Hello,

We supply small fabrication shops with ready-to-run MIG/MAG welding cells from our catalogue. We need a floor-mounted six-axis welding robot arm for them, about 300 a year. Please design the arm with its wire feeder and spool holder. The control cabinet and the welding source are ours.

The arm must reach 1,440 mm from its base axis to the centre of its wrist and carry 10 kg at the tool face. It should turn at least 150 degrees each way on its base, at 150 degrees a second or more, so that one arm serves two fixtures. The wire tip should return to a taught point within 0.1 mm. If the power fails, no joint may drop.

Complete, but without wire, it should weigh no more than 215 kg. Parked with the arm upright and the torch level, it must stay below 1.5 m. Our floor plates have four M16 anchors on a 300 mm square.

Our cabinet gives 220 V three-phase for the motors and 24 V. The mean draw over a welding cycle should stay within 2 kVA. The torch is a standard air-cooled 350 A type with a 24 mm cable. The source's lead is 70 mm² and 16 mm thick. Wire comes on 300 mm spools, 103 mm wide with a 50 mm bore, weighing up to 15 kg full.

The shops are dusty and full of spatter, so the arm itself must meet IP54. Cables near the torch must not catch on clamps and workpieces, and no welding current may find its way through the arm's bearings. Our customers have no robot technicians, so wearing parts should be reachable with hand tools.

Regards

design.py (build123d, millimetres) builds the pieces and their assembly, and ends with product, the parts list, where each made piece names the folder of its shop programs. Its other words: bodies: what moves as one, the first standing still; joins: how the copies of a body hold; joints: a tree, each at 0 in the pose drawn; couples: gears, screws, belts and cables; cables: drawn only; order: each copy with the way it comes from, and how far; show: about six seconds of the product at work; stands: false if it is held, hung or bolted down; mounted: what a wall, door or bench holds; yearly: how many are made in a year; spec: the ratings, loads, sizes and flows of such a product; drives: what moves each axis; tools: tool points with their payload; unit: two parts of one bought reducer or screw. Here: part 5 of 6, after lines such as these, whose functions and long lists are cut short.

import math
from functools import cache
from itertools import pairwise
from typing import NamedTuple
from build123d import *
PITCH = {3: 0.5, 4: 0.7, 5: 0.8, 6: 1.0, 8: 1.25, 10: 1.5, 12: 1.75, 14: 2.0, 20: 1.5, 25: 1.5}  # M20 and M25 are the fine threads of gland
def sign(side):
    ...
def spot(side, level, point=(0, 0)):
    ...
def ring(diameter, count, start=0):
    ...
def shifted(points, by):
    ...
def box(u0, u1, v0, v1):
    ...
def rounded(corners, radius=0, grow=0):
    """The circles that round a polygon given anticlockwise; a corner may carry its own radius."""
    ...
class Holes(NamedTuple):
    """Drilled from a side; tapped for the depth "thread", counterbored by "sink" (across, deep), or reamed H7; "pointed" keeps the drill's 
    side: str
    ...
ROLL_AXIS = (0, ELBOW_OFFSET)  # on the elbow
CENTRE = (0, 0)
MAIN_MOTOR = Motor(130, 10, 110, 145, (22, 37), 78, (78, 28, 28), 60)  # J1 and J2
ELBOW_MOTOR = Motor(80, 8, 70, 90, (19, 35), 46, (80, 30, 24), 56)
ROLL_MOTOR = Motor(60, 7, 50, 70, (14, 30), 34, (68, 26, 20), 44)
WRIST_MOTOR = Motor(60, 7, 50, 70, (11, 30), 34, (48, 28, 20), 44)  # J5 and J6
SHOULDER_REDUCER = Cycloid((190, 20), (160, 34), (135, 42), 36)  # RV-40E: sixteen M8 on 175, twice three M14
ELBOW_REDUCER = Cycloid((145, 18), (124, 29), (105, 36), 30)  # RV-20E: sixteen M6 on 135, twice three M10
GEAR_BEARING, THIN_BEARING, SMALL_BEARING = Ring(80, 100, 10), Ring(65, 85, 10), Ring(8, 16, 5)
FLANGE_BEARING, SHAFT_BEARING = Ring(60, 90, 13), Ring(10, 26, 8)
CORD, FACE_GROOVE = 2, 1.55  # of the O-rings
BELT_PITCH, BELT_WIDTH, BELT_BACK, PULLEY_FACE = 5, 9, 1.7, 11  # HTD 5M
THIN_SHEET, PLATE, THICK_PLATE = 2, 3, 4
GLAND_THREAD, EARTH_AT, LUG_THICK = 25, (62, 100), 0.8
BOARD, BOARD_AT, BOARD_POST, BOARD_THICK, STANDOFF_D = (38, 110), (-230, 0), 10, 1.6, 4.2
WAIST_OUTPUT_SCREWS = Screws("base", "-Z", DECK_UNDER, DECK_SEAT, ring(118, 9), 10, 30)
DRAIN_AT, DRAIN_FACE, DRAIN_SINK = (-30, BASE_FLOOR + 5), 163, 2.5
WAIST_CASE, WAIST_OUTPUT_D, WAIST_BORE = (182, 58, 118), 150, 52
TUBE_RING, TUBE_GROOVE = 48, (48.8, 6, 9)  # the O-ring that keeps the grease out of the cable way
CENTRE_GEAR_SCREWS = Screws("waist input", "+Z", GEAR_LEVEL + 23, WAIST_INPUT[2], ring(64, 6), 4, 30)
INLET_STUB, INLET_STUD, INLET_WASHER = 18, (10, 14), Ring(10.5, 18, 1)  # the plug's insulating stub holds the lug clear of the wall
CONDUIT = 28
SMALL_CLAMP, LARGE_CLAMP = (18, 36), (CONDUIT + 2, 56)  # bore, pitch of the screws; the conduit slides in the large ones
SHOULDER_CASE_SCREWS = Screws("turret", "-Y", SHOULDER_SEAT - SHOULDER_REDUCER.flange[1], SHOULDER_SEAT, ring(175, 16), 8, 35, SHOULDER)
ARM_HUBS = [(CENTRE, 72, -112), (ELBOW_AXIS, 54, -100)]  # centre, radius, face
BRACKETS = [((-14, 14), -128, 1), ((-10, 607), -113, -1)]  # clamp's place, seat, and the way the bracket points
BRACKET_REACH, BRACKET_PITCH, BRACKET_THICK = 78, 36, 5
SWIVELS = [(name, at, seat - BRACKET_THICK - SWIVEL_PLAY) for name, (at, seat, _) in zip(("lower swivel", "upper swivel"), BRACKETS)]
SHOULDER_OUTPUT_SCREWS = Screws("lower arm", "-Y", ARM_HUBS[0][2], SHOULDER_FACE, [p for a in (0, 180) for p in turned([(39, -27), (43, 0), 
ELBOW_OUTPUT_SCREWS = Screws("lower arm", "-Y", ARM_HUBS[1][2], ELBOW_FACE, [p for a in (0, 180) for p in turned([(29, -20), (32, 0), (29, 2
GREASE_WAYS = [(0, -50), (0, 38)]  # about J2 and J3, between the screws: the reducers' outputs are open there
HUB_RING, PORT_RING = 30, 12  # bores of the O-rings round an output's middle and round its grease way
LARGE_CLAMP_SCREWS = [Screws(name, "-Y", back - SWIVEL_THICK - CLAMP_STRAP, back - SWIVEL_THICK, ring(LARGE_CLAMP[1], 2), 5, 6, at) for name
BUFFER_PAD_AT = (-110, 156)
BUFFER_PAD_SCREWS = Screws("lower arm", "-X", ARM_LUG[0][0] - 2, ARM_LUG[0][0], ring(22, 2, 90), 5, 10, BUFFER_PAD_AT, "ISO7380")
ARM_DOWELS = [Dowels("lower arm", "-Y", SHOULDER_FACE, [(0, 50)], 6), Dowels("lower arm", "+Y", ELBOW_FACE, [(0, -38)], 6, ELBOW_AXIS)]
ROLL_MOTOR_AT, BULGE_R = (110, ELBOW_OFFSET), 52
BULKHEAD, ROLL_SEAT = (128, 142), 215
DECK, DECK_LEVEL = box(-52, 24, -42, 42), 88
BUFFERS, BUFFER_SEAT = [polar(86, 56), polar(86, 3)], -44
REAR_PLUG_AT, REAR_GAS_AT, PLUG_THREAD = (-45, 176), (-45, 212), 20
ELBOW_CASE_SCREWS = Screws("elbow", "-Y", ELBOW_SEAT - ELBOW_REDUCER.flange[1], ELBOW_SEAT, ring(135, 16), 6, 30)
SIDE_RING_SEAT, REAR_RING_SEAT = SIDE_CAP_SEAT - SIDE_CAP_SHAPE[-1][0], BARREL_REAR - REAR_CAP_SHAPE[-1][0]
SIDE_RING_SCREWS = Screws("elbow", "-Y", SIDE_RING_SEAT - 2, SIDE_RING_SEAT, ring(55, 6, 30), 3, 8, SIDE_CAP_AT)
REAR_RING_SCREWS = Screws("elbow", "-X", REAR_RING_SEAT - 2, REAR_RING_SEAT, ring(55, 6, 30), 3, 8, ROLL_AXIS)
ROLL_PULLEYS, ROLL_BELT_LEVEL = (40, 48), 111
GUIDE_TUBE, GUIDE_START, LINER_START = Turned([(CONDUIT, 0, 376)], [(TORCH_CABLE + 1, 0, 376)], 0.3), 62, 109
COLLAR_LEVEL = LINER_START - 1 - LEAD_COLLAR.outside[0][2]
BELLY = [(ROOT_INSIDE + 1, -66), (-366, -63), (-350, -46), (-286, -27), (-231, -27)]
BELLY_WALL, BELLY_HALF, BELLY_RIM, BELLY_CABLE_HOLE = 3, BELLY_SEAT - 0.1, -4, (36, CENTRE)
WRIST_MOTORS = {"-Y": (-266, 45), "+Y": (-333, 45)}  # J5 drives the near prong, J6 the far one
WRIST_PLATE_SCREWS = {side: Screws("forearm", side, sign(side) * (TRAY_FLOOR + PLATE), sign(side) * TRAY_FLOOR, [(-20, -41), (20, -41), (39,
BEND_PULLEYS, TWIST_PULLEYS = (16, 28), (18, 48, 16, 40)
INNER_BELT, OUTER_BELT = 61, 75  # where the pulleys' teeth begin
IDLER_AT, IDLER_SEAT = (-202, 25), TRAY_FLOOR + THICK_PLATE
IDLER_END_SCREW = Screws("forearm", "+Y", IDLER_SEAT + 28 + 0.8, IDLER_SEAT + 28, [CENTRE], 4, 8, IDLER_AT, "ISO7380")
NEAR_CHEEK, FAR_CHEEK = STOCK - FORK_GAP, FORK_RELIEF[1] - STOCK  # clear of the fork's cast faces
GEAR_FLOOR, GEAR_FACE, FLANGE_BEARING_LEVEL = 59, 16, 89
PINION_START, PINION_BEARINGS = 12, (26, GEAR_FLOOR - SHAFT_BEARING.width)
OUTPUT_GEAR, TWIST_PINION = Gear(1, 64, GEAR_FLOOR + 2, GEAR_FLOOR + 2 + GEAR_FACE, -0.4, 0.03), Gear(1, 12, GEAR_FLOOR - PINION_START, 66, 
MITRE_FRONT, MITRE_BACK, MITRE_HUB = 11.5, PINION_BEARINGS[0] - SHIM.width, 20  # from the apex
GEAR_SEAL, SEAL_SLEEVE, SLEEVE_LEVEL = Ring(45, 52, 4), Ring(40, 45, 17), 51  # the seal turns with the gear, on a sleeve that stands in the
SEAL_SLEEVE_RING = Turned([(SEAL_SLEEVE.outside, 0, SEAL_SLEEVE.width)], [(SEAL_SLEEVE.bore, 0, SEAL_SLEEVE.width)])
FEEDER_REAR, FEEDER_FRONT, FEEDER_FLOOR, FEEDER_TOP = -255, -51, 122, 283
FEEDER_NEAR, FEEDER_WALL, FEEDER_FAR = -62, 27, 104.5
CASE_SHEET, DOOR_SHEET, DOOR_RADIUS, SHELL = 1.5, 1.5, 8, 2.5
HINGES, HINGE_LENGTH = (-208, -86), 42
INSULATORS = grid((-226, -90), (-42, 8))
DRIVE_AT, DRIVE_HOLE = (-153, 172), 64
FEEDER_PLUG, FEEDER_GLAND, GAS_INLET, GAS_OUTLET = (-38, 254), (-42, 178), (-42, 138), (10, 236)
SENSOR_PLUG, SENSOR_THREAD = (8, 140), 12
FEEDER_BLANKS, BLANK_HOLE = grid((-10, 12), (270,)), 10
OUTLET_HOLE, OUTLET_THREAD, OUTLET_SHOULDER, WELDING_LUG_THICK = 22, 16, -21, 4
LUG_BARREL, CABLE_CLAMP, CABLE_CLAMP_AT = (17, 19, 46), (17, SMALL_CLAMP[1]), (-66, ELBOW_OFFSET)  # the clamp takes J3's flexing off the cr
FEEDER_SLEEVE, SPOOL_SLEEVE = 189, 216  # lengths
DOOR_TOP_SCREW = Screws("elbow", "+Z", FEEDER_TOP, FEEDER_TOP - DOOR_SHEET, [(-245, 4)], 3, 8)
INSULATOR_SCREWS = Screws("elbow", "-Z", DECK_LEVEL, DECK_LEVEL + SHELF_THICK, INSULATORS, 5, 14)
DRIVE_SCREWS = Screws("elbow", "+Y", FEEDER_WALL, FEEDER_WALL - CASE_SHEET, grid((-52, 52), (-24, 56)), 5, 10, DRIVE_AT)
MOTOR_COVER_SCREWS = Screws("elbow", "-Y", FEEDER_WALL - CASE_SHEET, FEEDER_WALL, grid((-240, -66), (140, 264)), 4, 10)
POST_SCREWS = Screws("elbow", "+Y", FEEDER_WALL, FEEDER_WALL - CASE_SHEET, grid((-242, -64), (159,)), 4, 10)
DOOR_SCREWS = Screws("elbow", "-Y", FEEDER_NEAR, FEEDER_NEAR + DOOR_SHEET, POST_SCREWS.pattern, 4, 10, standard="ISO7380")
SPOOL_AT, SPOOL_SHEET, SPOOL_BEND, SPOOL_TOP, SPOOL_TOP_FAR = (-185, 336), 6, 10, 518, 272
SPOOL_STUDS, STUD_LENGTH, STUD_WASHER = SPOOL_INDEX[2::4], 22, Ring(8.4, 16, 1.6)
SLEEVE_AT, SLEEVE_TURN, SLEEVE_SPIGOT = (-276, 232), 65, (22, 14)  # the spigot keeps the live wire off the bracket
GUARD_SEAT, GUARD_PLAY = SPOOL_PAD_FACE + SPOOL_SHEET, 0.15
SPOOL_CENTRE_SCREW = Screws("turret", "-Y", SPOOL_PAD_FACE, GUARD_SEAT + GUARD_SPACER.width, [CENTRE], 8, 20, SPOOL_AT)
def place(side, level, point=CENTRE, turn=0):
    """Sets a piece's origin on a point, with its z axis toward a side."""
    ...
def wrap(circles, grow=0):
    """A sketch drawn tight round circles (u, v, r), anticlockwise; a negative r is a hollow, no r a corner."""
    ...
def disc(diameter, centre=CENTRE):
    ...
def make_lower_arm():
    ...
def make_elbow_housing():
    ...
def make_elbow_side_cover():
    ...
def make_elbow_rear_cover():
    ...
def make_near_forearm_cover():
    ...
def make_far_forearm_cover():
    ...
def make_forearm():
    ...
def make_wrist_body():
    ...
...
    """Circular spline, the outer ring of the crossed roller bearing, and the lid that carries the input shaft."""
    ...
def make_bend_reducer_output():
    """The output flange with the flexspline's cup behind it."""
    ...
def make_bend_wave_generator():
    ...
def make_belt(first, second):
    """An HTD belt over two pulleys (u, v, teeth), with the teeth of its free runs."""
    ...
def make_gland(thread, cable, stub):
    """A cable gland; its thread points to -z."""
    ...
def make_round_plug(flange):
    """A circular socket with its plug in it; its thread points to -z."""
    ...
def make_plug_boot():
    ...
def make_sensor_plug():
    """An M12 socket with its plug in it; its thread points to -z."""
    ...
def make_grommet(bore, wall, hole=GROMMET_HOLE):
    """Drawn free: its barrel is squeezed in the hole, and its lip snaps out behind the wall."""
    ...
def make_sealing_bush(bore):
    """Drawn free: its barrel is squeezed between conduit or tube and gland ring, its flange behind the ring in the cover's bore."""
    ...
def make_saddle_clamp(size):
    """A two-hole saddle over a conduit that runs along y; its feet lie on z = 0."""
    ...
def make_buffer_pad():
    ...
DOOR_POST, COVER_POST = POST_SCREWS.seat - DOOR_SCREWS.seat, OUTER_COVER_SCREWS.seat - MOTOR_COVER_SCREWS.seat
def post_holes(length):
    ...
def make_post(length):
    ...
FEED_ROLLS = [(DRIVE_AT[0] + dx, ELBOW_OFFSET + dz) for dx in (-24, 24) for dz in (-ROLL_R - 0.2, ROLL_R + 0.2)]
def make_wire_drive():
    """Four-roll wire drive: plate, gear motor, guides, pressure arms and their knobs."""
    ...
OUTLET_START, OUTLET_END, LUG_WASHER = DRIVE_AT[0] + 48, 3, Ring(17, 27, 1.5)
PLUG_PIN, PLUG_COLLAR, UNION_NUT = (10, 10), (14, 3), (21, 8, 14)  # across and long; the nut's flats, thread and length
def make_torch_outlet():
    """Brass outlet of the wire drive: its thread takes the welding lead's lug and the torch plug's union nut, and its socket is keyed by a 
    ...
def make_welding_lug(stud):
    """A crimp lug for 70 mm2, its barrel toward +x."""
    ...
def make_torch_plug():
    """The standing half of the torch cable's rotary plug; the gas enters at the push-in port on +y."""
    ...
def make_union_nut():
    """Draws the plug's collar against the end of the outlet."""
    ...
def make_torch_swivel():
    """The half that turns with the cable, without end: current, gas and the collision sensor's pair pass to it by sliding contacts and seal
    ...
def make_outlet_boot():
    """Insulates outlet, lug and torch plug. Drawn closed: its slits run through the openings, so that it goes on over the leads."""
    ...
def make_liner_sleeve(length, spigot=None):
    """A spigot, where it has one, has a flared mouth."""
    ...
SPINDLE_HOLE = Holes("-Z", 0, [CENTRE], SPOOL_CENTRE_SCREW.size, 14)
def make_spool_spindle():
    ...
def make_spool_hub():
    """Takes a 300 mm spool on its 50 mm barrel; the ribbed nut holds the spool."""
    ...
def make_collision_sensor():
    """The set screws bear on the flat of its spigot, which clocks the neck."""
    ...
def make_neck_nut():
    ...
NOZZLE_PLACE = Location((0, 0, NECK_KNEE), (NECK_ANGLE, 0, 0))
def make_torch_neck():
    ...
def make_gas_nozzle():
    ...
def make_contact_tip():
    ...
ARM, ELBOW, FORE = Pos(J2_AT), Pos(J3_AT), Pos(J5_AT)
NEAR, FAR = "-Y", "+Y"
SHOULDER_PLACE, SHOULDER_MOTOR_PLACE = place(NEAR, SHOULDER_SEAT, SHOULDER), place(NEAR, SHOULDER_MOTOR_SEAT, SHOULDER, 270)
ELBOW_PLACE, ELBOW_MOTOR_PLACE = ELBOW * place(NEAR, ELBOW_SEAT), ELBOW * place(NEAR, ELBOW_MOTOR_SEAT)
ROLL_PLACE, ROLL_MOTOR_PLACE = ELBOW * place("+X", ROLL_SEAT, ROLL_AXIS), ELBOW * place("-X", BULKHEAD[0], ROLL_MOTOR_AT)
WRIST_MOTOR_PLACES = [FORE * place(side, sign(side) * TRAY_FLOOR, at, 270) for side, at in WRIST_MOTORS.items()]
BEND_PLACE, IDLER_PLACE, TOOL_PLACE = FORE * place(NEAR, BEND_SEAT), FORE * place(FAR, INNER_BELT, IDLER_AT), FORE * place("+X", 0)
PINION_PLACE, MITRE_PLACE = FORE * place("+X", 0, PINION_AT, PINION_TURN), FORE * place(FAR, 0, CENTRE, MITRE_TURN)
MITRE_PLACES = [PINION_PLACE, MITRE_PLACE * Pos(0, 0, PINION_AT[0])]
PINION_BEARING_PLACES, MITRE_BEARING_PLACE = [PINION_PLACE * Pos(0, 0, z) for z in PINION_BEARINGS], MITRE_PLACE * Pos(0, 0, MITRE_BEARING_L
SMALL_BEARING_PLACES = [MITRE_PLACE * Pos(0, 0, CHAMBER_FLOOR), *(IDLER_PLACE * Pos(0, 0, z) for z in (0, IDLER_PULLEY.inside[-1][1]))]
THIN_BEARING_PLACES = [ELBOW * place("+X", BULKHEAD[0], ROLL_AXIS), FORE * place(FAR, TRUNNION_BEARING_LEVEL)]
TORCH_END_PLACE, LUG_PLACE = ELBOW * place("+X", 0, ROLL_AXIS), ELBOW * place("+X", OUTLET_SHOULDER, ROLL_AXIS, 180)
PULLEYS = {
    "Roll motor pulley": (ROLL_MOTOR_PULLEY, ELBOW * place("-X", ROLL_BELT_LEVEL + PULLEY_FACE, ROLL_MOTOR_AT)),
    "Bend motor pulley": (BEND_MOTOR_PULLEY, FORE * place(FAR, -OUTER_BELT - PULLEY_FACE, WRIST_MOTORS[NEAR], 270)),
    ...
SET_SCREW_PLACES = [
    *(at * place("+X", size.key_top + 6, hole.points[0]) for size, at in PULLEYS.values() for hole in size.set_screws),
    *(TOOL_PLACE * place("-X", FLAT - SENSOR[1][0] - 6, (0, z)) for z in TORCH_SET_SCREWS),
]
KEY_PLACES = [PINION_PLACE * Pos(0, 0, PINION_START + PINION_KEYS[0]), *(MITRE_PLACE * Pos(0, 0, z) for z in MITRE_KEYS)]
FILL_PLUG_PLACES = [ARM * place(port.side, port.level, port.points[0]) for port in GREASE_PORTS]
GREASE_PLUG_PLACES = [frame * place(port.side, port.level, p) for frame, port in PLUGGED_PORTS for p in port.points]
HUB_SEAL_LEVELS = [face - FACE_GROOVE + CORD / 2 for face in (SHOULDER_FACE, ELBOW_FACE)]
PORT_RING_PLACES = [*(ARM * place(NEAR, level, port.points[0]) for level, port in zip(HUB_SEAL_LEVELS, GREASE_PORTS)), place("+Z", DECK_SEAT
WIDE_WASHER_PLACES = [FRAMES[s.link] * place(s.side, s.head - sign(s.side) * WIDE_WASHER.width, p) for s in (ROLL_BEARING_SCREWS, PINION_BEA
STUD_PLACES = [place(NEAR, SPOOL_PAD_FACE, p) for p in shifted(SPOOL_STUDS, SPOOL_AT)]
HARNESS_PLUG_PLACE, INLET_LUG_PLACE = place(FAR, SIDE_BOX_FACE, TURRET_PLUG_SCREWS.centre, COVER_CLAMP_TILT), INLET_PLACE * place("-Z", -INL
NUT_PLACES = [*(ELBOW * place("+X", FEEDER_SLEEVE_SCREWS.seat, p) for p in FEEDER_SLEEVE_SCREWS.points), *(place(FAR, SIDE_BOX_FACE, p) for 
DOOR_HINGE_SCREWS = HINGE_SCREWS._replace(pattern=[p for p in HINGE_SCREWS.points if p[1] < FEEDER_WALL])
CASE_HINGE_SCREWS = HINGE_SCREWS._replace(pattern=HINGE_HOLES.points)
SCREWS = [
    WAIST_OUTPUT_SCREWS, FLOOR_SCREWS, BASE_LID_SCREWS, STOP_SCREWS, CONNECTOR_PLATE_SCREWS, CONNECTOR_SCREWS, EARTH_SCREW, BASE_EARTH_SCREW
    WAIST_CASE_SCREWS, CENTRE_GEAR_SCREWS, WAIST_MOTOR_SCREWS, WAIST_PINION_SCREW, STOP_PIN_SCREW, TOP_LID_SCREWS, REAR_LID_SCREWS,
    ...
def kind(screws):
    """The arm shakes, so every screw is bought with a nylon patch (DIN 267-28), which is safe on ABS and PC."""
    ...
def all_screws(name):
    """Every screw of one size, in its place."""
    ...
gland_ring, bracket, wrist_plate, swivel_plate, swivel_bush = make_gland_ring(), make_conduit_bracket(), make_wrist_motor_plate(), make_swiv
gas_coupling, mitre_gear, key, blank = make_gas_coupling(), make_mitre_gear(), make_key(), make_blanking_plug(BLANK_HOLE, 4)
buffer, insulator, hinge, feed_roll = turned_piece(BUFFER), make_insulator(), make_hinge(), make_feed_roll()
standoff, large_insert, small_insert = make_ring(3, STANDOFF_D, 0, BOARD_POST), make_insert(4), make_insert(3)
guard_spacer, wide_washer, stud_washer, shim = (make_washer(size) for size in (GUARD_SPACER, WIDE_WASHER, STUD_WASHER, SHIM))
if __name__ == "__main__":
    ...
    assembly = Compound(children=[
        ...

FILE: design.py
        SHOULDER_PLACE * make_cycloid_case(SHOULDER_REDUCER, SHOULDER_CASE_SCREWS),  # Shoulder reducer case-1
        SHOULDER_PLACE * make_cycloid_output(SHOULDER_REDUCER, SHOULDER_OUTPUT_SCREWS, GREASE_WAYS[0], ARM_DOWELS[0]),  # Shoulder reducer output-1
        SHOULDER_MOTOR_PLACE * make_cycloid_input(SHOULDER_REDUCER, MAIN_MOTOR),  # Shoulder reducer input-1
        SHOULDER_PLACE * Pos(0, 0, -SHOULDER_REDUCER.spigot[1] / 2) * make_o_ring(SHOULDER_REDUCER.spigot[0] - 3),  # Shoulder O-ring-1
        ARM * make_lower_arm(),  # Lower arm-1
        *[ARM * place(NEAR, seat, at, 90 - 90 * up) * bracket for at, seat, up in BRACKETS],  # Conduit bracket
        *[ARM * place(NEAR, back, at) * swivel_plate for _, at, back in SWIVELS],  # Swivel plate
        *[ARM * place(FAR, back, at) * swivel_bush for _, at, back in SWIVELS],  # Swivel bush
        *[ARM * place(NEAR, s.seat, s.centre) * make_saddle_clamp(LARGE_CLAMP) for s in LARGE_CLAMP_SCREWS],  # Large saddle clamp
        ARM * place("-X", BUFFER_PAD_SCREWS.seat, BUFFER_PAD_AT) * make_buffer_pad(),  # Shoulder buffer-1
        *[ARM * place(NEAR, level, hub[0]) * make_o_ring(HUB_RING) for level, hub in zip(HUB_SEAL_LEVELS, ARM_HUBS)],  # Hub O-ring
        *[at * make_o_ring(PORT_RING) for at in PORT_RING_PLACES],  # Port O-ring
        *[at * make_fill_plug() for at in FILL_PLUG_PLACES],  # Fill plug
        *[at * make_screw("ISO4026", 10, 10) for at in GREASE_PLUG_PLACES],  # Grease plug
        place("+X", DRAIN_FACE - DRAIN_SINK, DRAIN_AT) * make_screw("ISO4026", 10, 10),  # Drain plug-1

        ELBOW_PLACE * make_cycloid_case(ELBOW_REDUCER, ELBOW_CASE_SCREWS),  # Elbow reducer case-1
        ELBOW_PLACE * make_cycloid_output(ELBOW_REDUCER, ELBOW_OUTPUT_SCREWS, GREASE_WAYS[1], ARM_DOWELS[1]),  # Elbow reducer output-1
        ELBOW_MOTOR_PLACE * make_cycloid_input(ELBOW_REDUCER, ELBOW_MOTOR),  # Elbow reducer input-1
        ELBOW_PLACE * Pos(0, 0, -ELBOW_REDUCER.spigot[1] / 2) * make_o_ring(ELBOW_REDUCER.spigot[0] - 3),  # Elbow O-ring-1
        ELBOW * make_elbow_housing(),  # Elbow housing-1
        ELBOW_MOTOR_PLACE * make_motor_stator(ELBOW_MOTOR),  # Elbow motor stator-1
        ELBOW_MOTOR_PLACE * make_motor_rotor(ELBOW_MOTOR),  # Elbow motor rotor-1
        ELBOW_MOTOR_PLACE * make_motor_brake(ELBOW_MOTOR),  # Elbow motor brake-1
        ELBOW_MOTOR_PLACE * make_motor_encoder(ELBOW_MOTOR),  # Elbow motor encoder-1
        ELBOW_MOTOR_PLACE * Pos(0, 0, CORD / 2 - FACE_GROOVE) * make_o_ring(ELBOW_MOTOR.pilot + 3),  # Elbow motor O-ring-1
        *[ELBOW * place(NEAR, BUFFER_SEAT, p) * buffer for p in BUFFERS],  # Elbow buffer
        ELBOW * make_elbow_side_cover(),  # Elbow side cover-1
        ELBOW * make_elbow_rear_cover(),  # Elbow rear cover-1
        *[ELBOW * place(s.side, s.seat, s.centre) * gland_ring for s in (SIDE_RING_SCREWS, REAR_RING_SCREWS)],  # Gland ring
        *[ELBOW * place(s.side, s.seat, s.centre) * make_sealing_bush(CONDUIT) for s in (SIDE_RING_SCREWS, REAR_RING_SCREWS)],  # Sealing bush
        ELBOW * place("+X", GUIDE_START, ROLL_AXIS) * make_guide_tube(),  # Guide tube-1
        ELBOW * place("+X", COLLAR_LEVEL, ROLL_AXIS) * make_lead_collar(),  # Lead collar-1
        ELBOW * place("-X", REAR_RING_SEAT, REAR_PLUG_AT) * make_round_plug(disc(34)),  # Round plug-1
        ELBOW * place("+X", FEEDER_FRONT, FEEDER_PLUG) * make_round_plug(wrap(rounded(box(-18, 18, -18, 18), 3))),  # Feeder plug-1
        ELBOW * place("+X", FEEDER_FRONT, FEEDER_PLUG) * make_plug_boot(),  # Feeder plug boot-1
        ROLL_PLACE * make_roll_reducer_case(),  # Roll reducer case-1
        ROLL_PLACE * make_roll_reducer_output(),  # Roll reducer output-1
        ROLL_PLACE * make_roll_wave_generator(),  # Roll wave generator-1
        ELBOW * place("+X", ROLL_BELT_LEVEL, ROLL_AXIS) * make_hollow_shaft(),  # Hollow shaft-1
        *[at * make_bearing_ring(THIN_BEARING, False) for at in THIN_BEARING_PLACES],  # Thin bearing inner ring
        *[at * make_bearing_ring(THIN_BEARING, True) for at in THIN_BEARING_PLACES],  # Thin bearing outer ring
        ROLL_MOTOR_PLACE * make_motor_stator(ROLL_MOTOR),  # Roll motor stator-1
        ROLL_MOTOR_PLACE * make_motor_rotor(ROLL_MOTOR),  # Roll motor rotor-1
        ROLL_MOTOR_PLACE * make_motor_brake(ROLL_MOTOR),  # Roll motor brake-1
        ROLL_MOTOR_PLACE * make_motor_encoder(ROLL_MOTOR),  # Roll motor encoder-1
        ELBOW * place("+X", BULKHEAD[0] - PLATE, ROLL_MOTOR_AT) * make_roll_motor_plate(),  # Roll motor plate-1
        PULLEYS["Roll motor pulley"][1] * make_roll_motor_pulley(),  # Roll motor pulley-1
        ELBOW * place("+X", ROLL_BELT_LEVEL + 1) * make_belt((*ROLL_MOTOR_AT, ROLL_PULLEYS[0]), (*ROLL_AXIS, ROLL_PULLEYS[1])),  # Roll belt-1
        ELBOW * place("+X", LINER_START, ROLL_AXIS) * make_roll_liner(),  # Roll liner-1
        FORE * make_forearm(),  # Forearm-1
        FORE * make_near_forearm_cover(),  # Near forearm cover-1
        FORE * make_far_forearm_cover(),  # Far forearm cover-1
        FORE * make_belly_cover(),  # Belly cover-1
        FORE * make_belly_seal(),  # Belly seal-1
        FORE * place("+X", BELLY[-1][0], BELLY_CABLE_HOLE[1]) * make_grommet(CONDUIT, BELLY_WALL, BELLY_CABLE_HOLE[0]),  # Guide tube wiper-1
        *[at * make_motor_stator(WRIST_MOTOR) for at in WRIST_MOTOR_PLACES],  # Wrist motor stator
        *[at * make_motor_rotor(WRIST_MOTOR) for at in WRIST_MOTOR_PLACES],  # Wrist motor rotor
        *[at * make_motor_brake(WRIST_MOTOR) for at in WRIST_MOTOR_PLACES],  # Wrist motor brake
        *[at * make_motor_encoder(WRIST_MOTOR) for at in WRIST_MOTOR_PLACES],  # Wrist motor encoder
        *[FORE * place(NEAR, max(s.head, s.seat), s.centre) * wrist_plate for s in WRIST_PLATE_SCREWS.values()],  # Wrist motor plate
        PULLEYS["Bend motor pulley"][1] * make_bend_motor_pulley(),  # Bend motor pulley-1
        PULLEYS["Bend pulley"][1] * make_bend_pulley(),  # Bend pulley-1
        FORE * place(NEAR, -OUTER_BELT - 1) * make_belt((*WRIST_MOTORS[NEAR], BEND_PULLEYS[0]), (*CENTRE, BEND_PULLEYS[1])),  # Bend belt-1
        BEND_PLACE * make_bend_reducer_case(),  # Bend reducer case-1
        BEND_PLACE * make_bend_reducer_output(),  # Bend reducer output-1
        BEND_PLACE * make_bend_wave_generator(),  # Bend wave generator-1
        PULLEYS["Twist motor pulley"][1] * make_twist_motor_pulley(),  # Twist motor pulley-1
        FORE * place(NEAR, INNER_BELT + 1 + BELT_WIDTH) * make_belt((*WRIST_MOTORS[FAR], TWIST_PULLEYS[0]), (*IDLER_AT, TWIST_PULLEYS[1])),  # First twist belt-1
        FORE * place(NEAR, IDLER_SEAT, IDLER_AT) * make_idler_plate(),  # Idler plate-1
        FORE * place(FAR, IDLER_SEAT, IDLER_AT) * make_idler_axle(),  # Idler axle-1
        IDLER_PLACE * make_idler_pulley(),  # Idler pulley-1
        FORE * place(FAR, IDLER_END_SCREW.seat, IDLER_AT) * make_ring(4.3, 9, 0, 0.8),  # Idler washer-1
        FORE * place(NEAR, OUTER_BELT + 1 + BELT_WIDTH) * make_belt((*IDLER_AT, TWIST_PULLEYS[2]), (*CENTRE, TWIST_PULLEYS[3])),  # Second twist belt-1
        PULLEYS["Twist pulley"][1] * make_twist_pulley(),  # Twist pulley-1
        FORE * make_wrist_body(),  # Wrist body-1
        FORE * place(FAR, FAR_CHEEK) * make_trunnion(),  # Trunnion-1
        FORE * place(FAR, 0) * make_chamber_cap(),  # Chamber cap-1
        MITRE_PLACE * make_mitre_shaft(),  # Mitre shaft-1
        PINION_PLACE * Pos(0, 0, PINION_START) * make_twist_pinion(),  # Twist pinion-1
        *[at * mitre_gear for at in MITRE_PLACES],  # Mitre gear
        *[at * make_bearing_ring(SMALL_BEARING, False) for at in SMALL_BEARING_PLACES],  # Small bearing inner ring
        *[at * make_bearing_ring(SMALL_BEARING, True) for at in SMALL_BEARING_PLACES],  # Small bearing outer ring
        *[at * make_bearing_ring(SHAFT_BEARING, False) for at in PINION_BEARING_PLACES],  # Pinion bearing inner ring
        *[at * make_bearing_ring(SHAFT_BEARING, True) for at in PINION_BEARING_PLACES],  # Pinion bearing outer ring
        MITRE_BEARING_PLACE * make_bearing_ring(SHAFT_BEARING, False),  # Mitre bearing inner ring-1
        MITRE_BEARING_PLACE * make_bearing_ring(SHAFT_BEARING, True),  # Mitre bearing outer ring-1
        *[at * Pos(0, 0, MITRE_BACK) * shim for at in MITRE_PLACES],  # Mitre shim
        PINION_BEARING_PLACES[0] * Pos(0, 0, SHAFT_BEARING.width) * make_long_spacer(),  # Long spacer-1
        PINION_BEARING_PLACES[0] * Pos(0, 0, SHAFT_BEARING.width) * make_bearing_sleeve(),  # Bearing sleeve-1
        *[at * wide_washer for at in WIDE_WASHER_PLACES],  # Wide washer
        *[at * make_screw("ISO4026", 4, 6) for at in SET_SCREW_PLACES],  # Set screw M4x6, lock patch
        *[at * key for at in KEY_PLACES],  # Key
        TOOL_PLACE * make_seat_ring(),  # Seat ring-1
        TOOL_PLACE * make_cap_ring(),  # Cap ring-1
        TOOL_PLACE * Pos(0, 0, FLANGE_BEARING_LEVEL) * make_bearing_ring(FLANGE_BEARING, False),  # Flange bearing inner ring-1
        TOOL_PLACE * Pos(0, 0, FLANGE_BEARING_LEVEL) * make_bearing_ring(FLANGE_BEARING, True),  # Flange bearing outer ring-1
        TOOL_PLACE * make_output_gear(),  # Output gear-1
        TOOL_PLACE * Pos(0, 0, OUTPUT_GEAR.start) * make_washer(GEAR_SEAL),  # Gear lip seal-1
        TOOL_PLACE * Pos(0, 0, SLEEVE_LEVEL) * turned_piece(SEAL_SLEEVE_RING),  # Seal sleeve-1
        TOOL_PLACE * make_tool_flange(),  # Tool flange-1
        TOOL_PLACE * make_torch_mount(),  # Torch mount-1
        TOOL_PLACE * make_collision_sensor(),  # Collision sensor-1
        TOOL_PLACE * make_neck_nut(),  # Neck nut-1
        TOOL_PLACE * make_torch_neck(),  # Torch neck-1
        TOOL_PLACE * NOZZLE_PLACE * make_gas_nozzle(),  # Gas nozzle-1
        TOOL_PLACE * NOZZLE_PLACE * make_contact_tip(),  # Contact tip-1
        ELBOW * Pos(0, 0, DECK_LEVEL) * make_feeder_shelf(),  # Feeder shelf-1
        *[ELBOW * place("+Z", INSULATOR_SCREWS.seat, p) * insulator for p in INSULATORS],  # Insulator
        ELBOW * Pos(0, 0, FEEDER_FLOOR) * make_feeder_frame(),  # Feeder frame-1
        ELBOW * place(NEAR, DOOR_SCREWS.seat) * make_feeder_door(),  # Feeder door-1
        ELBOW * make_feeder_motor_cover(),  # Feeder motor cover-1
        *[ELBOW * Pos(x, FEEDER_WALL, FEEDER_TOP) * hinge for x in HINGES],  # Door hinge
        *[ELBOW * place("-Z", FEEDER_TOP - DOOR_SHEET, p) * make_nut(3, 5.5, 2.4) for p in DOOR_HINGE_SCREWS.points + DOOR_TOP_SCREW.points],  # Nut M3
        *[ELBOW * place(NEAR, POST_SCREWS.seat, p) * make_post(DOOR_POST) for p in POST_SCREWS.points],  # Door post
        *[ELBOW * place(FAR, MOTOR_COVER_SCREWS.seat, p) * make_post(COVER_POST) for p in MOTOR_COVER_SCREWS.points],  # Cover post
        ELBOW * make_wire_drive(),  # Wire drive-1
        *[ELBOW * place(NEAR, 0, p) * feed_roll for p in FEED_ROLLS],  # Feed roll
        ELBOW * place("+X", OUTLET_START, ROLL_AXIS) * make_torch_outlet(),  # Torch outlet-1
        TORCH_END_PLACE * Pos(0, 0, FEEDER_FRONT) * make_grommet(OUTLET_THREAD, CASE_SHEET, OUTLET_HOLE),  # Outlet grommet-1
        LUG_PLACE * make_welding_lug(OUTLET_THREAD),  # Welding lug-1
        *[at * place("+X", 0, (0, LUG_BARREL[0] / 2)) * make_ring(LUG_BARREL[0], LUG_BARREL[0] + 2, LUG_BARREL[1] + 12, LUG_BARREL[2] + 8) for at in (LUG_PLACE, INLET_LUG_PLACE)],  # Lug sleeve
        LUG_PLACE * Pos(0, 0, WELDING_LUG_THICK) * make_washer(LUG_WASHER),  # Lug lock washer-1
        LUG_PLACE * Pos(0, 0, WELDING_LUG_THICK + LUG_WASHER.width) * make_nut(OUTLET_THREAD, 24, 8),  # Lug nut-1
        ELBOW * place("+X", OUTLET_SHOULDER - BRACKET_THICK) * make_cable_bracket(),  # Cable bracket-1
        ELBOW * place("+X", OUTLET_SHOULDER, CABLE_CLAMP_AT, 90) * make_saddle_clamp(CABLE_CLAMP),  # Cable clamp-1
        TORCH_END_PLACE * make_torch_plug(),  # Torch plug-1
        TORCH_END_PLACE * make_union_nut(),  # Torch plug nut-1
        TORCH_END_PLACE * make_torch_swivel(),  # Torch plug swivel-1
        TORCH_END_PLACE * make_outlet_boot(),  # Outlet boot-1
        ELBOW * place("+X", FEEDER_FRONT, SENSOR_PLUG) * make_sensor_plug(),  # Sensor plug-1
        ELBOW * place("-X", FEEDER_FRONT - CASE_SHEET, SENSOR_PLUG) * make_nut(SENSOR_THREAD, 18, 6),  # Sensor plug nut-1
        *[ELBOW * place("+X", FEEDER_FRONT, p) * blank for p in FEEDER_BLANKS],  # Blanking plug
        *[ELBOW * place("-X", FEEDER_FRONT - CASE_SHEET, p) * make_nut(PLUG_THREAD, 24, 5) for p in (FEEDER_PLUG, FEEDER_GLAND)],  # Plug nut
        ELBOW * place("+X", FEEDER_FRONT, FEEDER_GLAND) * make_gland(PLUG_THREAD, 12, 8),  # Feeder gland-1
        ELBOW * place("-X", FEEDER_REAR, ROLL_AXIS, 90) * make_liner_sleeve(FEEDER_SLEEVE),  # Feeder liner sleeve-1
        place("+Z", SPOOL_TOP, SLEEVE_AT, SLEEVE_TURN) * make_liner_sleeve(SPOOL_SLEEVE, SLEEVE_SPIGOT),  # Spool liner sleeve-1
        *[at * make_nut(5, 8, 4.7) for at in NUT_PLACES],  # Nut M5
        *[FORE * place(holes.side, holes.level, p) * large_insert for holes in BELLY_HOLES for p in holes.points],  # Insert M4
        *[ELBOW * place("+Z", FEEDER_TOP, p) * small_insert for p in CASE_HINGE_SCREWS.points],  # Insert M3
        place(NEAR, GUARD_SEAT) * make_spool_bracket(),  # Spool bracket-1
        place(FAR, GUARD_SEAT + GUARD_PLAY, SPOOL_AT) * make_spool_guard(),  # Spool guard-1
        *[place(FAR, GUARD_SEAT, p) * guard_spacer for p in shifted(GUARD_HOLES.points, SPOOL_AT)],  # Guard spacer
        place(FAR, SPOOL_CENTRE_SCREW.seat, SPOOL_AT) * make_spool_spindle(),  # Spool spindle-1
        place(FAR, SPOOL_CENTRE_SCREW.seat, SPOOL_AT) * make_spool_hub(),  # Spool hub-1
        *[at * stud_washer for at in STUD_PLACES],  # Stud washer
        *[at * Pos(0, 0, STUD_WASHER.width) * make_nut(8, 13, 6.8) for at in STUD_PLACES],  # Stud nut
        *all_screws("Cap screw M3x8"),  # Cap screw M3x8, lock patch
        *all_screws("Cap screw M4x10"),  # Cap screw M4x10, lock patch
        *all_screws("Cap screw M4x12"),  # Cap screw M4x12, lock patch
        *all_screws("Cap screw M4x16"),  # Cap screw M4x16, lock patch
        *all_screws("Cap screw M4x20"),  # Cap screw M4x20, lock patch
        *all_screws("Cap screw M4x25"),  # Cap screw M4x25, lock patch
        *all_screws("Cap screw M4x30"),  # Cap screw M4x30, lock patch
        *all_screws("Cap screw M5x6"),  # Cap screw M5x6, lock patch
        *all_screws("Cap screw M5x8"),  # Cap screw M5x8, lock patch
        *all_screws("Cap screw M5x10"),  # Cap screw M5x10, lock patch
        *all_screws("Cap screw M5x12"),  # Cap screw M5x12, lock patch
        *all_screws("Cap screw M5x14"),  # Cap screw M5x14, lock patch
        *all_screws("Cap screw M5x16"),  # Cap screw M5x16, lock patch
        *all_screws("Cap screw M5x20"),  # Cap screw M5x20, lock patch
        *all_screws("Cap screw M5x30"),  # Cap screw M5x30, lock patch
        *all_screws("Cap screw M6x12"),  # Cap screw M6x12, lock patch
        *all_screws("Cap screw M6x16"),  # Cap screw M6x16, lock patch
        *all_screws("Cap screw M6x25"),  # Cap screw M6x25, lock patch
        *all_screws("Cap screw M6x30"),  # Cap screw M6x30, lock patch
        *all_screws("Cap screw M6x35"),  # Cap screw M6x35, lock patch
        *all_screws("Cap screw M8x16"),  # Cap screw M8x16, lock patch
        *all_screws("Cap screw M8x20"),  # Cap screw M8x20, lock patch
        *all_screws("Cap screw M8x30"),  # Cap screw M8x30, lock patch
        *all_screws("Cap screw M8x35"),  # Cap screw M8x35, lock patch
        *all_screws("Cap screw M10x30"),  # Cap screw M10x30, lock patch
        *all_screws("Cap screw M10x35"),  # Cap screw M10x35, lock patch
        *all_screws("Cap screw M14x40"),  # Cap screw M14x40, lock patch
        *all_screws("Countersunk screw M4x10"),  # Countersunk screw M4x10, lock patch
        *all_screws("Button screw M3x8"),  # Button screw M3x8, lock patch
        *all_screws("Button screw M4x8"),  # Button screw M4x8, lock patch
        *all_screws("Button screw M4x10"),  # Button screw M4x10, lock patch
        *all_screws("Button screw M5x10"),  # Button screw M5x10, lock patch
        *all_screws("Button screw M5x12"),  # Button screw M5x12, lock patch
    ])


# ---------------------------------------------------------------- the product
YELLOW, BLACK, STEEL, ALUMINIUM = "#e3c93c paint", "#262626 paint", "blackened steel", "aluminium"
IRON, A356, DC01, C45, CRMO, AL6061, POM = "ductile iron", "aluminium A356", "steel DC01", "steel C45", "alloy steel 42CrMo4", "aluminium 6061-T6", "acetal (POM)"
MADE = {
    (IRON, YELLOW): ["Base", "Turret", "Lower arm"],
    (A356, YELLOW): ["Elbow housing", "Elbow side cover", "Elbow rear cover", "Forearm", "Near forearm cover", "Far forearm cover", "Wrist body"],
    (DC01, BLACK): ["Floor plate", "Base lid", "Connector plate", "Turret lid", "Turret side cover", "Gland plate", "Feeder frame", "Feeder door"],
    ("mild steel S235", BLACK): ["Conduit bracket", "Swivel plate", "Cable bracket"],
    ("structural steel S355", BLACK): ["Feeder shelf", "Spool bracket"],
    ("mild steel S235", "zinc steel"): ["Roll motor plate", "Wrist motor plate", "Idler plate"],
    (C45, STEEL): ["Waist stop", "Stop pin", "End washer", "Cable tube", "Idler axle", "Mitre shaft", "Trunnion", "Long spacer", "Bearing sleeve", "Swivel bush", "Seat ring", "Cap ring", "Tool flange"],
    (CRMO, "steel"): ["Centre gear", "Waist pinion", "Twist pinion", "Output gear"],
    ("aluminium 7075-T6", ALUMINIUM): ["Hollow shaft", "Roll motor pulley", "Bend motor pulley", "Bend pulley", "Twist motor pulley", "Idler pulley", "Twist pulley"],
    (AL6061, ALUMINIUM): ["Chamber cap"],
    ("phenolic laminate", "black plastic"): ["Torch mount"],
    (POM, "black plastic"): ["Gland ring", "Roll liner", "Guide tube", "Lead collar"],
    (POM, "white plastic"): ["Insulator"],
    ("ABS", "grey plastic"): ["Belly cover"],
    ("ABS", "#3a3ae0 plastic"): ["Feeder motor cover"],
    ("PC", "clear"): ["Spool guard"],
    ("FR4", "green plastic"): ["Battery board"],
}


def threads(*sets):
    """The tapped holes of a bought unit."""
    return [{"male": False, "d": h.d, "pitch": PITCH[h.d], "from": list(spot(h.side, h.level, p)), "to": list(spot(h.side, h.level - sign(h.side) * h.depth, p))} for h in sets for p in h.points]


def axial_thread(male, size, pitch, start, end):
    return [{"male": male, "d": size, "pitch": pitch, "from": [0, 0, start], "to": [0, 0, end]}]


def bought(name, finish, material, grams, own_threads=()):
    return {"bought": name, "finish": finish, "material": material, "grams": grams, **({"threads": own_threads} if own_threads else {})}


def unit(name, parts):
    """The parts of one bought steel unit: piece, then finish, grams and its tapped holes."""
    return {piece: bought(name, finish, "steel", grams, threads(*holes)) for piece, (finish, grams, *holes) in parts.items()}


def servo(piece, motor, rating, brake, grams):
    shaft = "keyed shaft with oil seal" if motor.frame > 60 else "keyed shaft"  # the shafts of J1 to J3 stand in grease
    name = f"AC servo motor {rating}, {motor.frame} mm frame, {shaft}, with 24 V brake of {brake} N m, thermal protector and absolute encoder"
    flange = [motor_screw_holes(motor)] if motor.frame == 60 else []
    end = [Holes("+Z", motor.shaft[1], [CENTRE], 6, 16)] if motor.frame > 60 else []
    return unit(name, {f"{piece} stator": (BLACK, grams[0], *flange), f"{piece} rotor": ("steel", grams[1], *end), f"{piece} brake": (BLACK, grams[2]), f"{piece} encoder": ("black plastic", grams[3])})


def bearing(piece, name, grams):
    return unit(name, {f"{piece} inner ring": ("steel", grams * 0.4), f"{piece} outer ring": ("steel", grams * 0.6)})


TORCH, WIRE_DRIVE, SPOOL_ADAPTER = "air-cooled robot MIG torch 350 A with collision sensor", "four-roll wire drive 24 V 80 W on an insulating plate, with gas valve", "spool adapter 50 mm with drag brake"
FEEDER_SOCKET, TORCH_END = "circular socket and plug M20 with square flange and boot, 4 poles", "rotary power plug of the torch cable, 350 A, keyed, with union nut, push-in gas port and sensor lead"
BOUGHT = {
    **servo("Main motor", MAIN_MOTOR, "2 kW 6.4 N m 3000 rpm 220 V", 16, (5000, 1900, 1500, 300)),
    **servo("Elbow motor", ELBOW_MOTOR, "750 W 2.4 N m 3000 rpm 220 V", 4, (1900, 750, 600, 150)),
    **servo("Roll motor", ROLL_MOTOR, "400 W 1.27 N m 3000 rpm 220 V", 1.3, (1000, 380, 370, 100)),
    **servo("Wrist motor", WRIST_MOTOR, "200 W 0.64 N m 3000 rpm 220 V", 1.3, (620, 230, 370, 100)),
    **unit("hollow cycloidal reducer RV-50C, 32.54:1", {
        "Waist reducer case": ("steel", 6800),
        "Waist reducer output": ("steel", 7100, WAIST_OUTPUT_SCREWS.tapped()),
        "Waist reducer input": ("steel", 700, CENTRE_GEAR_SCREWS.tapped()),
    }),
    **unit("cycloidal reducer RV-40E, 105:1", {
        "Shoulder reducer case": (YELLOW, 3200),
        "Shoulder reducer output": ("steel", 5800, cycloid_holes(SHOULDER_REDUCER, SHOULDER_OUTPUT_SCREWS)),
        "Shoulder reducer input": ("steel", 300),
    }),
    **unit("cycloidal reducer RV-20E, 105:1", {
        "Elbow reducer case": (YELLOW, 1700),
        "Elbow reducer output": ("steel", 2800, cycloid_holes(ELBOW_REDUCER, ELBOW_OUTPUT_SCREWS)),
        "Elbow reducer input": ("steel", 200),
    }),
    **unit("hollow strain wave reducer size 32, 50:1, with crossed roller bearing", {
        "Roll reducer case": ("steel", 1400),
        "Roll reducer output": ("steel", 1400, ROLL_OUTPUT_HOLES),
        "Roll wave generator": ("steel", 300),
    }),
    **unit("sealed cup-type strain wave reducer size 20, 50:1, with crossed roller bearing and keyed input shaft", {
        "Bend reducer case": ("steel", 620),
        "Bend reducer output": ("steel", 300, BEND_OUTPUT_HOLES),
        "Bend wave generator": ("steel", 140),
    }),
    **bearing("Gear bearing", "ball bearing 6816-2RS C3 80x100x10", 150),
    **bearing("Thin bearing", "ball bearing 6813-2RS C3 65x85x10", 125),
    **bearing("Flange bearing", "crossed roller bearing RB6013 60x90x13, sealed", 300),
    "Small bearing inner ring": {"bought": "BEARING 688"},
    "Small bearing outer ring": {"bought": "BEARING 688"},
    **bearing("Pinion bearing", "angular contact ball bearing 7000C 10x26x8, matched back to back", 19),
    "Mitre bearing inner ring": {"bought": "BEARING 6000"},
    "Mitre bearing outer ring": {"bought": "BEARING 6000"},
    "Mitre gear": bought("hardened mitre gear of a lapped pair, module 1.5, 20 teeth, with keyway", "steel", "steel", 38),
    "Mitre shim": bought("shim ring DIN 988 10x16x1, picked to suit", "steel", "steel", 1),
    "Wide washer": bought("wide washer ISO 7093 M4", "zinc steel", "steel", 0.8),
    "Dowel": {"bought": "ISO2338 6x12"},
    "Large diamond pin": bought("hardened diamond locating pin 6x12, shank p6", "steel", "steel", 2.2),
    "Small diamond pin": bought("hardened diamond locating pin 4x8, shank p6", "steel", "steel", 0.7),
    "Key": bought("parallel key DIN 6885 A 3x3x10", "steel", "steel", 0.7),
    "Roll belt": bought("toothed belt HTD 440-5M-9", "black rubber", "rubber", 17),

    "Bend belt": bought("toothed belt HTD 650-5M-9", "black rubber", "rubber", 25),
    "First twist belt": bought("toothed belt HTD 435-5M-9", "black rubber", "rubber", 16),
    "Second twist belt": bought("toothed belt HTD 550-5M-9", "black rubber", "rubber", 21),
    "Waist lip seal": bought("rotary lip seal 48x62x7 NBR", "black rubber", "rubber NBR", 15),
    "Waist O-ring": {"bought": f"ORING {WAIST_CASE[0] - 3}x{CORD}"},
    "Shoulder O-ring": {"bought": f"ORING {SHOULDER_REDUCER.spigot[0] - 3}x{CORD}"},
    "Elbow O-ring": {"bought": f"ORING {ELBOW_REDUCER.spigot[0] - 3}x{CORD}"},
    "Main motor O-ring": {"bought": f"ORING {MAIN_MOTOR.pilot + 3}x{CORD}"},
    "Elbow motor O-ring": {"bought": f"ORING {ELBOW_MOTOR.pilot + 3}x{CORD}"},
    "Tube O-ring": {"bought": f"ORING {TUBE_RING}x{CORD}"},
    "Hub O-ring": {"bought": f"ORING {HUB_RING}x{CORD}"},
    "Port O-ring": {"bought": f"ORING {PORT_RING}x{CORD}"},
    "Gear lip seal": bought("rotary lip seal G 45x52x4 NBR", "black rubber", "rubber NBR", 5),
    "Seal sleeve": bought("hardened and ground inner ring IR 40x45x17", "steel", "steel", 43),
    "Power connector": bought("modular heavy-duty connector 16B, 8 poles 40 A and 20 poles 16 A, bulkhead housing", "zinc steel", "aluminium", 290),
    "Encoder connector": bought("heavy-duty connector 16B, 72 poles, bulkhead housing", "zinc steel", "aluminium", 270),
    "Harness plug": bought("keyed modular plug and socket, 8 poles 40 A, 20 poles 16 A, 48 for signals and one for gas, with cable clamp", "black plastic", "PA6", 160, threads(Holes("-Z", 0, ring(36, 2), 5, 9))),
    "Round plug": bought("circular socket and plug M20, 12 poles", "white plastic", "PA6", 45, axial_thread(True, PLUG_THREAD, 1.5, 0, -10)),
    "Feeder plug": bought(FEEDER_SOCKET, "white plastic", "PA6", 45, axial_thread(True, PLUG_THREAD, 1.5, 0, -10)),
    "Feeder plug boot": bought(FEEDER_SOCKET, "black rubber", "rubber", 3),
    "Sensor plug": bought("keyed socket and plug M12, 4 poles", "black plastic", "PA6", 14, axial_thread(True, SENSOR_THREAD, 1, 0, -10)),
    "Sensor plug nut": {"bought": "ISO4035 M12x1"},
    "Welding plug": bought("insulated panel plug 50-70 for welding cable, 400 A", "black plastic", "brass", 95, axial_thread(True, GLAND_THREAD, 1.5, 0, -INLET_STUB) + axial_thread(True, INLET_STUD[0], PITCH[10], -INLET_STUB, -INLET_STUB - INLET_STUD[1])),  # with thread sealant
    "Inlet lug": bought("crimp lug M10 for 70 mm2", "copper", "copper", 50),
    "Inlet lock washer": bought("serrated bronze lock washer DIN 6798 A10.5", "brass", "phosphor bronze", 1.5),
    "Inlet nut": bought("brass nut M10", "brass", "brass", 11, axial_thread(False, INLET_STUD[0], PITCH[10], 0, 8)),
    "Trunk clamp": bought("two-hole saddle clamp 25 mm, plastic coated", "black plastic", "steel", 16),
    "Welding lug": bought("crimp lug M16 for 70 mm2", "copper", "copper", 55),
    "Lug sleeve": bought("adhesive-lined heat-shrink sleeve 24/8", "black rubber", "rubber", 2),
    "Lug lock washer": bought("serrated bronze lock washer DIN 6798 A17", "brass", "phosphor bronze", 3),
    "Cable clamp": bought("two-hole saddle clamp 17 mm, plastic coated", "black plastic", "steel", 12),
    "Lug nut": bought("thin brass nut M16x1.5", "brass", "brass", 20, axial_thread(False, OUTLET_THREAD, 1.5, 0, 8)),
    "Blanking plug": bought("blanking plug for a 10 mm hole", "white plastic", "rubber", 1),
    "Plug nut": bought("lock nut M20x1.5", "white plastic", "PA6", 3, axial_thread(False, PLUG_THREAD, 1.5, 0, 5)),
    "Cable gland": bought("cable gland M25x1.5", "black plastic", "PA6", 18, axial_thread(True, GLAND_THREAD, 1.5, 0, -9)),
    "Feeder gland": bought("cable gland M20x1.5", "black plastic", "PA6", 12, axial_thread(True, PLUG_THREAD, 1.5, 0, -8)),
    "Gland nut": bought("lock nut M25x1.5", "black plastic", "PA6", 4, axial_thread(False, GLAND_THREAD, 1.5, 0, 5)),
    "Conduit grommet": bought("conduit grommet 38 x 28", "black rubber", "rubber", 18),
    "Lead grommet": bought("split cable grommet 38 x 8", "black rubber", "rubber", 26),
    "Shoulder lead grommet": bought("split cable grommet 38 x 10", "black rubber", "rubber", 34),
    "Socket window plug": bought("blanking plug for a 38 mm hole", "black rubber", "rubber", 18),
    "Guide tube wiper": bought("grommet 36 x 28, spatter-proof, in which the tube turns", "black rubber", "silicone", 11),
    "Outlet grommet": bought("insulating grommet 22 x 16", "white plastic", "silicone", 5),
    "Belly seal": bought("self-adhesive closed-cell EPDM foam tape", "black rubber", "foam", 2),
    "Lead clamp": bought("split strain relief bush 24, for two 8 mm and two 6 mm cables", "black rubber", "rubber", 3),
    "Sealing bush": bought("split sealing bush 31 x 28", "black rubber", "rubber", 3),
    "Small saddle clamp": bought("two-hole saddle clamp 18 mm", "zinc steel", "steel", 12),
    "Large saddle clamp": bought("two-hole saddle clamp 30 mm", "zinc steel", "steel", 18),
    "Shoulder buffer": bought("buffer plate 36x44x6, polyurethane on a 2 mm steel back", "#8a9a5b plastic", "steel", 32),
    "Elbow buffer": bought("stop buffer 18x24, polyurethane jacket on a steel core", "#8a9a5b plastic", "steel", 26),
    "Collision sensor": bought(TORCH, "black plastic", "aluminium", 850),
    "Neck nut": bought(TORCH, "black plastic", "brass", 160),
    "Torch neck": bought(TORCH, "black plastic", "copper", 330),
    "Gas nozzle": bought(TORCH, STEEL, "copper", 60),
    "Contact tip": bought(TORCH, "copper", "copper", 30),
    "Wire drive": bought(WIRE_DRIVE, "black plastic", "aluminium", 2100, threads(DRIVE_SCREWS.tapped(), Holes("+X", DRIVE_AT[0] + 63, [ROLL_AXIS], 12, 20))),
    "Feed roll": bought(WIRE_DRIVE, "steel", "steel", 55),
    "Torch outlet": bought("outlet guide and current stud M16x1.5, 350 A", "brass", "brass", 170, axial_thread(True, 12, PITCH[12], 15, 0) + axial_thread(True, OUTLET_THREAD, 1.5, OUTLET_SHOULDER - OUTLET_START, OUTLET_END - OUTLET_START)),
    "Torch plug": bought(TORCH_END, "brass", "brass", 60),
    "Torch plug nut": bought(TORCH_END, "brass", "brass", 22, axial_thread(False, OUTLET_THREAD, 1.5, OUTLET_END - UNION_NUT[1], OUTLET_END + PLUG_COLLAR[1])),
    "Torch plug swivel": bought(TORCH_END, "black plastic", "brass", 50),
    "Outlet boot": bought("slit T-shaped insulating boot for a 70 mm2 power terminal, with two lead openings", "black rubber", "silicone", 40),
    "Gas coupling": bought("bulkhead gas coupling M10x1", "brass", "brass", 28, axial_thread(True, 10, 1, 0, -10)),
    "Gas coupling nut": {"bought": "ISO4035 M10x1"},
    "Feeder liner sleeve": bought("flanged inlet fitting for wire conduit, with bend guard", "black plastic", "PA6", 150),
    "Spool liner sleeve": bought("flanged outlet fitting for wire conduit, with bend guard", "black plastic", "PA6", 170),
    "Door hinge": bought("butt hinge 42x34", BLACK, "zinc", 30),
    "Door post": bought("hexagon spacer M4, 8 across flats", "zinc steel", "steel", 34, threads(*post_holes(DOOR_POST))),
    "Cover post": bought("hexagon spacer M4x75", "zinc steel", "steel", 30, threads(*post_holes(COVER_POST))),
    "Spool spindle": bought(SPOOL_ADAPTER, ALUMINIUM, "aluminium", 380, threads(SPINDLE_HOLE) + [{"male": True, "d": 8, "pitch": PITCH[8], "from": [*p, 0], "to": [*p, -STUD_LENGTH]} for p in SPOOL_STUDS]),
    "Spool hub": bought(SPOOL_ADAPTER, "#4a4a4a plastic", "PA6", 220),
    "Standoff": {"bought": f"STANDOFF M3x{BOARD_POST}"},
    "Insert M3": {"bought": "INSERT M3x4"},
    "Insert M4": {"bought": "INSERT M4x6"},
    "Earth lock washer": bought("serrated lock washer DIN 6798 A6.4", "zinc steel", "steel", 0.4),
    "Earth lug": bought("ring terminal M6 for 6 mm2", "tin", "copper", 2),
    "Earth nut": {"bought": "ISO4032 M6"},
    "Nut M3": {"bought": "ISO4032 M3"},
    "Nut M5": {"bought": "ISO4032 M5"},
    "Guard spacer": {"bought": "ISO7089 M10"},
    "Stud washer": {"bought": "ISO7089 M8", "finish": "zinc steel"},
    "Stud nut": {"bought": "ISO4032 M8", "finish": "zinc steel"},
    "Idler washer": {"bought": "ISO7089 M4"},
    "Set screw M4x6, lock patch": {"bought": "ISO4026 M4x6"},
    "Fill plug": bought("flanged screw plug M10 with bonded seal", YELLOW, "steel", 8, axial_thread(True, 10, PITCH[10], 0, -8)),
    "Grease plug": {"bought": "ISO4026 M10x10"},  # with thread sealant
    "Drain plug": {"bought": "ISO4026 M10x10"},  # lets water and spilt grease out of the base's well
    **{kind(s): {"bought": f"{s.standard} M{s.size}x{s.length}", "finish": STEEL} for s in SCREWS},
    **{kind(s): {"bought": f"{s.standard} M{s.size}x{s.length}", "finish": YELLOW} for s in (SHOULDER_CASE_SCREWS, ELBOW_CASE_SCREWS, ELBOW_OUTPUT_SCREWS)},
    kind(SHOULDER_OUTPUT_SCREWS): {"bought": "ISO4762 M14x40", "finish": "zinc steel"},
}


def copies(piece, *numbers):
    return [f"{piece}-{n}" for n in numbers or (1,)]


def firsts(*pieces):
    return [f"{piece}-1" for piece in pieces]


def names_of(screws):
    before = sum(len(s.pattern) for s in SCREWS[: SCREWS.index(screws)] if kind(s) == kind(screws))
    return copies(kind(screws), *range(before + 1, before + len(screws.pattern) + 1))


def motor_case(piece, n=1):
    return [f"{piece} {part}-{n}" for part in ("stator", "brake", "encoder")]


def motor_parts(piece, n=1):
    return [*motor_case(piece, n), f"{piece} rotor-{n}"]


def rings(piece, n=1):
    return [f"{piece} inner ring-{n}", f"{piece} outer ring-{n}"]


BODIES = {
    "base": firsts("Base", "Waist reducer output", "Cable tube"),
    "turret": [
        *firsts("Turret", "Waist reducer case", "Waist O-ring", "Gear bearing outer ring", "Waist lip seal", "Stop pin", "Turret lid"),
        *firsts("Turret side cover", "Gland plate", "Harness plug", "Conduit grommet", "Shoulder lead grommet", "Small saddle clamp", "Shoulder reducer case", "Shoulder O-ring"),
        *firsts("Spool bracket", "Spool guard", "Spool spindle", "Cable gland", "Spool liner sleeve", "Gland nut"), *copies("Guard spacer", 1, 2, 3, 4), *copies("Stud washer", 1, 2, 3), *copies("Stud nut", 1, 2, 3),
        *motor_case("Main motor", 1), *motor_case("Main motor", 2), *copies("Main motor O-ring", 1, 2), *copies("Grease plug", 1, 2, 3), *copies("Nut M5", 3, 4),
        *firsts("Welding plug", "Inlet lug", "Inlet lock washer", "Inlet nut"), "Lug sleeve-2",
    ],
    "waist input": firsts("Waist reducer input", "Centre gear", "Gear bearing inner ring"),
    "waist rotor": firsts("Main motor rotor", "Waist pinion", "End washer"),
    "shoulder rotor": ["Main motor rotor-2", "Shoulder reducer input-1"],
    "spool": ["Spool hub-1"],
    "lower arm": [
        *firsts("Lower arm", "Shoulder reducer output", "Elbow reducer output", "Shoulder buffer"), *copies("Small saddle clamp", 2, 3), *copies("Large diamond pin", 2, 3),
        *(name for piece in ("Conduit bracket", "Fill plug", "Hub O-ring", "Port O-ring") for name in copies(piece, 1, 2)),
    ],
    **{name: [f"{piece}-{n}" for piece in ("Swivel plate", "Swivel bush", "Large saddle clamp")] for n, (name, _, _) in enumerate(SWIVELS, 1)},
    "elbow": [
        *firsts("Elbow housing", "Elbow reducer case", "Elbow O-ring", "Elbow motor O-ring", "Elbow side cover", "Elbow rear cover", "Roll reducer case"),
        *firsts("Thin bearing outer ring", "Roll motor plate", "Roll belt", "Feeder shelf", "Feeder frame", "Feeder door", "Feeder motor cover"),
        *firsts("Wire drive", "Torch outlet", "Feeder gland", "Feeder liner sleeve", "Lead grommet", "Lead clamp", "Guide tube", "Lead collar"),
        *firsts("Round plug", "Feeder plug", "Feeder plug boot", "Sensor plug", "Sensor plug nut", "Outlet grommet", "Socket window plug"),
        *firsts("Welding lug", "Lug sleeve", "Lug lock washer", "Lug nut", "Cable bracket", "Cable clamp", "Torch plug", "Torch plug nut", "Outlet boot"), *copies("Nut M5", 5, 6), "Nut M3-5",
        *motor_case("Elbow motor"), *motor_case("Roll motor"), *copies("Gas coupling", 2, 3, 4), *copies("Gas coupling nut", 2, 3, 4), "Grease plug-4", *copies("Wide washer", 1, 2, 3),
        *(name for piece in ("Elbow buffer", "Gland ring", "Sealing bush", "Blanking plug", "Plug nut", "Door hinge", "Door post", "Nut M5") for name in copies(piece, 1, 2)),
        *(name for piece in ("Insulator", "Feed roll", "Cover post", "Nut M3", "Insert M3") for name in copies(piece, 1, 2, 3, 4)),
    ],
    "torch swivel": ["Torch plug swivel-1"],
    "elbow rotor": firsts("Elbow motor rotor", "Elbow reducer input"),
    "roll input": firsts("Roll wave generator", "Hollow shaft", "Thin bearing inner ring"),
    "roll rotor": firsts("Roll motor rotor", "Roll motor pulley", "Set screw M4x6, lock patch"),
    "forearm": [
        *firsts("Forearm", "Roll reducer output", "Roll liner", "Near forearm cover", "Far forearm cover", "Belly cover", "Bend reducer case", "Bend belt"),
        *firsts("First twist belt", "Second twist belt", "Idler plate", "Idler axle", "Idler washer", "Belly seal", "Guide tube wiper"), "Thin bearing outer ring-2", "Large diamond pin-4",
        *motor_case("Wrist motor", 1), *motor_case("Wrist motor", 2), *copies("Wrist motor plate", 1, 2),
        *copies("Small bearing inner ring", 2, 3), *copies("Insert M4", 1, 2, 3, 4),
    ],
    "bend input": [*firsts("Bend wave generator", "Bend pulley"), "Set screw M4x6, lock patch-3"],
    "bend rotor": [*firsts("Wrist motor rotor", "Bend motor pulley"), "Set screw M4x6, lock patch-2"],
    "twist rotor": ["Wrist motor rotor-2", "Twist motor pulley-1", "Set screw M4x6, lock patch-4"],
    "idler": ["Idler pulley-1", *copies("Small bearing outer ring", 2, 3)],
    "wrist": [
        *firsts("Wrist body", "Bend reducer output", "Trunnion", "Chamber cap", "Seat ring", "Cap ring", "Flange bearing outer ring", "Mitre bearing outer ring", "Small bearing outer ring", "Bearing sleeve", "Seal sleeve", "Small diamond pin"),
        "Thin bearing inner ring-2", *copies("Pinion bearing outer ring", 1, 2), *copies("Wide washer", 4, 5), *copies("Grease plug", 6, 7),
    ],
    "mitre shaft": [*firsts("Mitre shaft", "Twist pulley", "Mitre bearing inner ring", "Small bearing inner ring"), "Mitre gear-2", "Mitre shim-2", "Key-2", "Key-3", "Wide washer-7"],
    "twist pinion": [*firsts("Twist pinion", "Mitre gear", "Mitre shim", "Key", "Long spacer"), *copies("Pinion bearing inner ring", 1, 2), "Wide washer-6"],
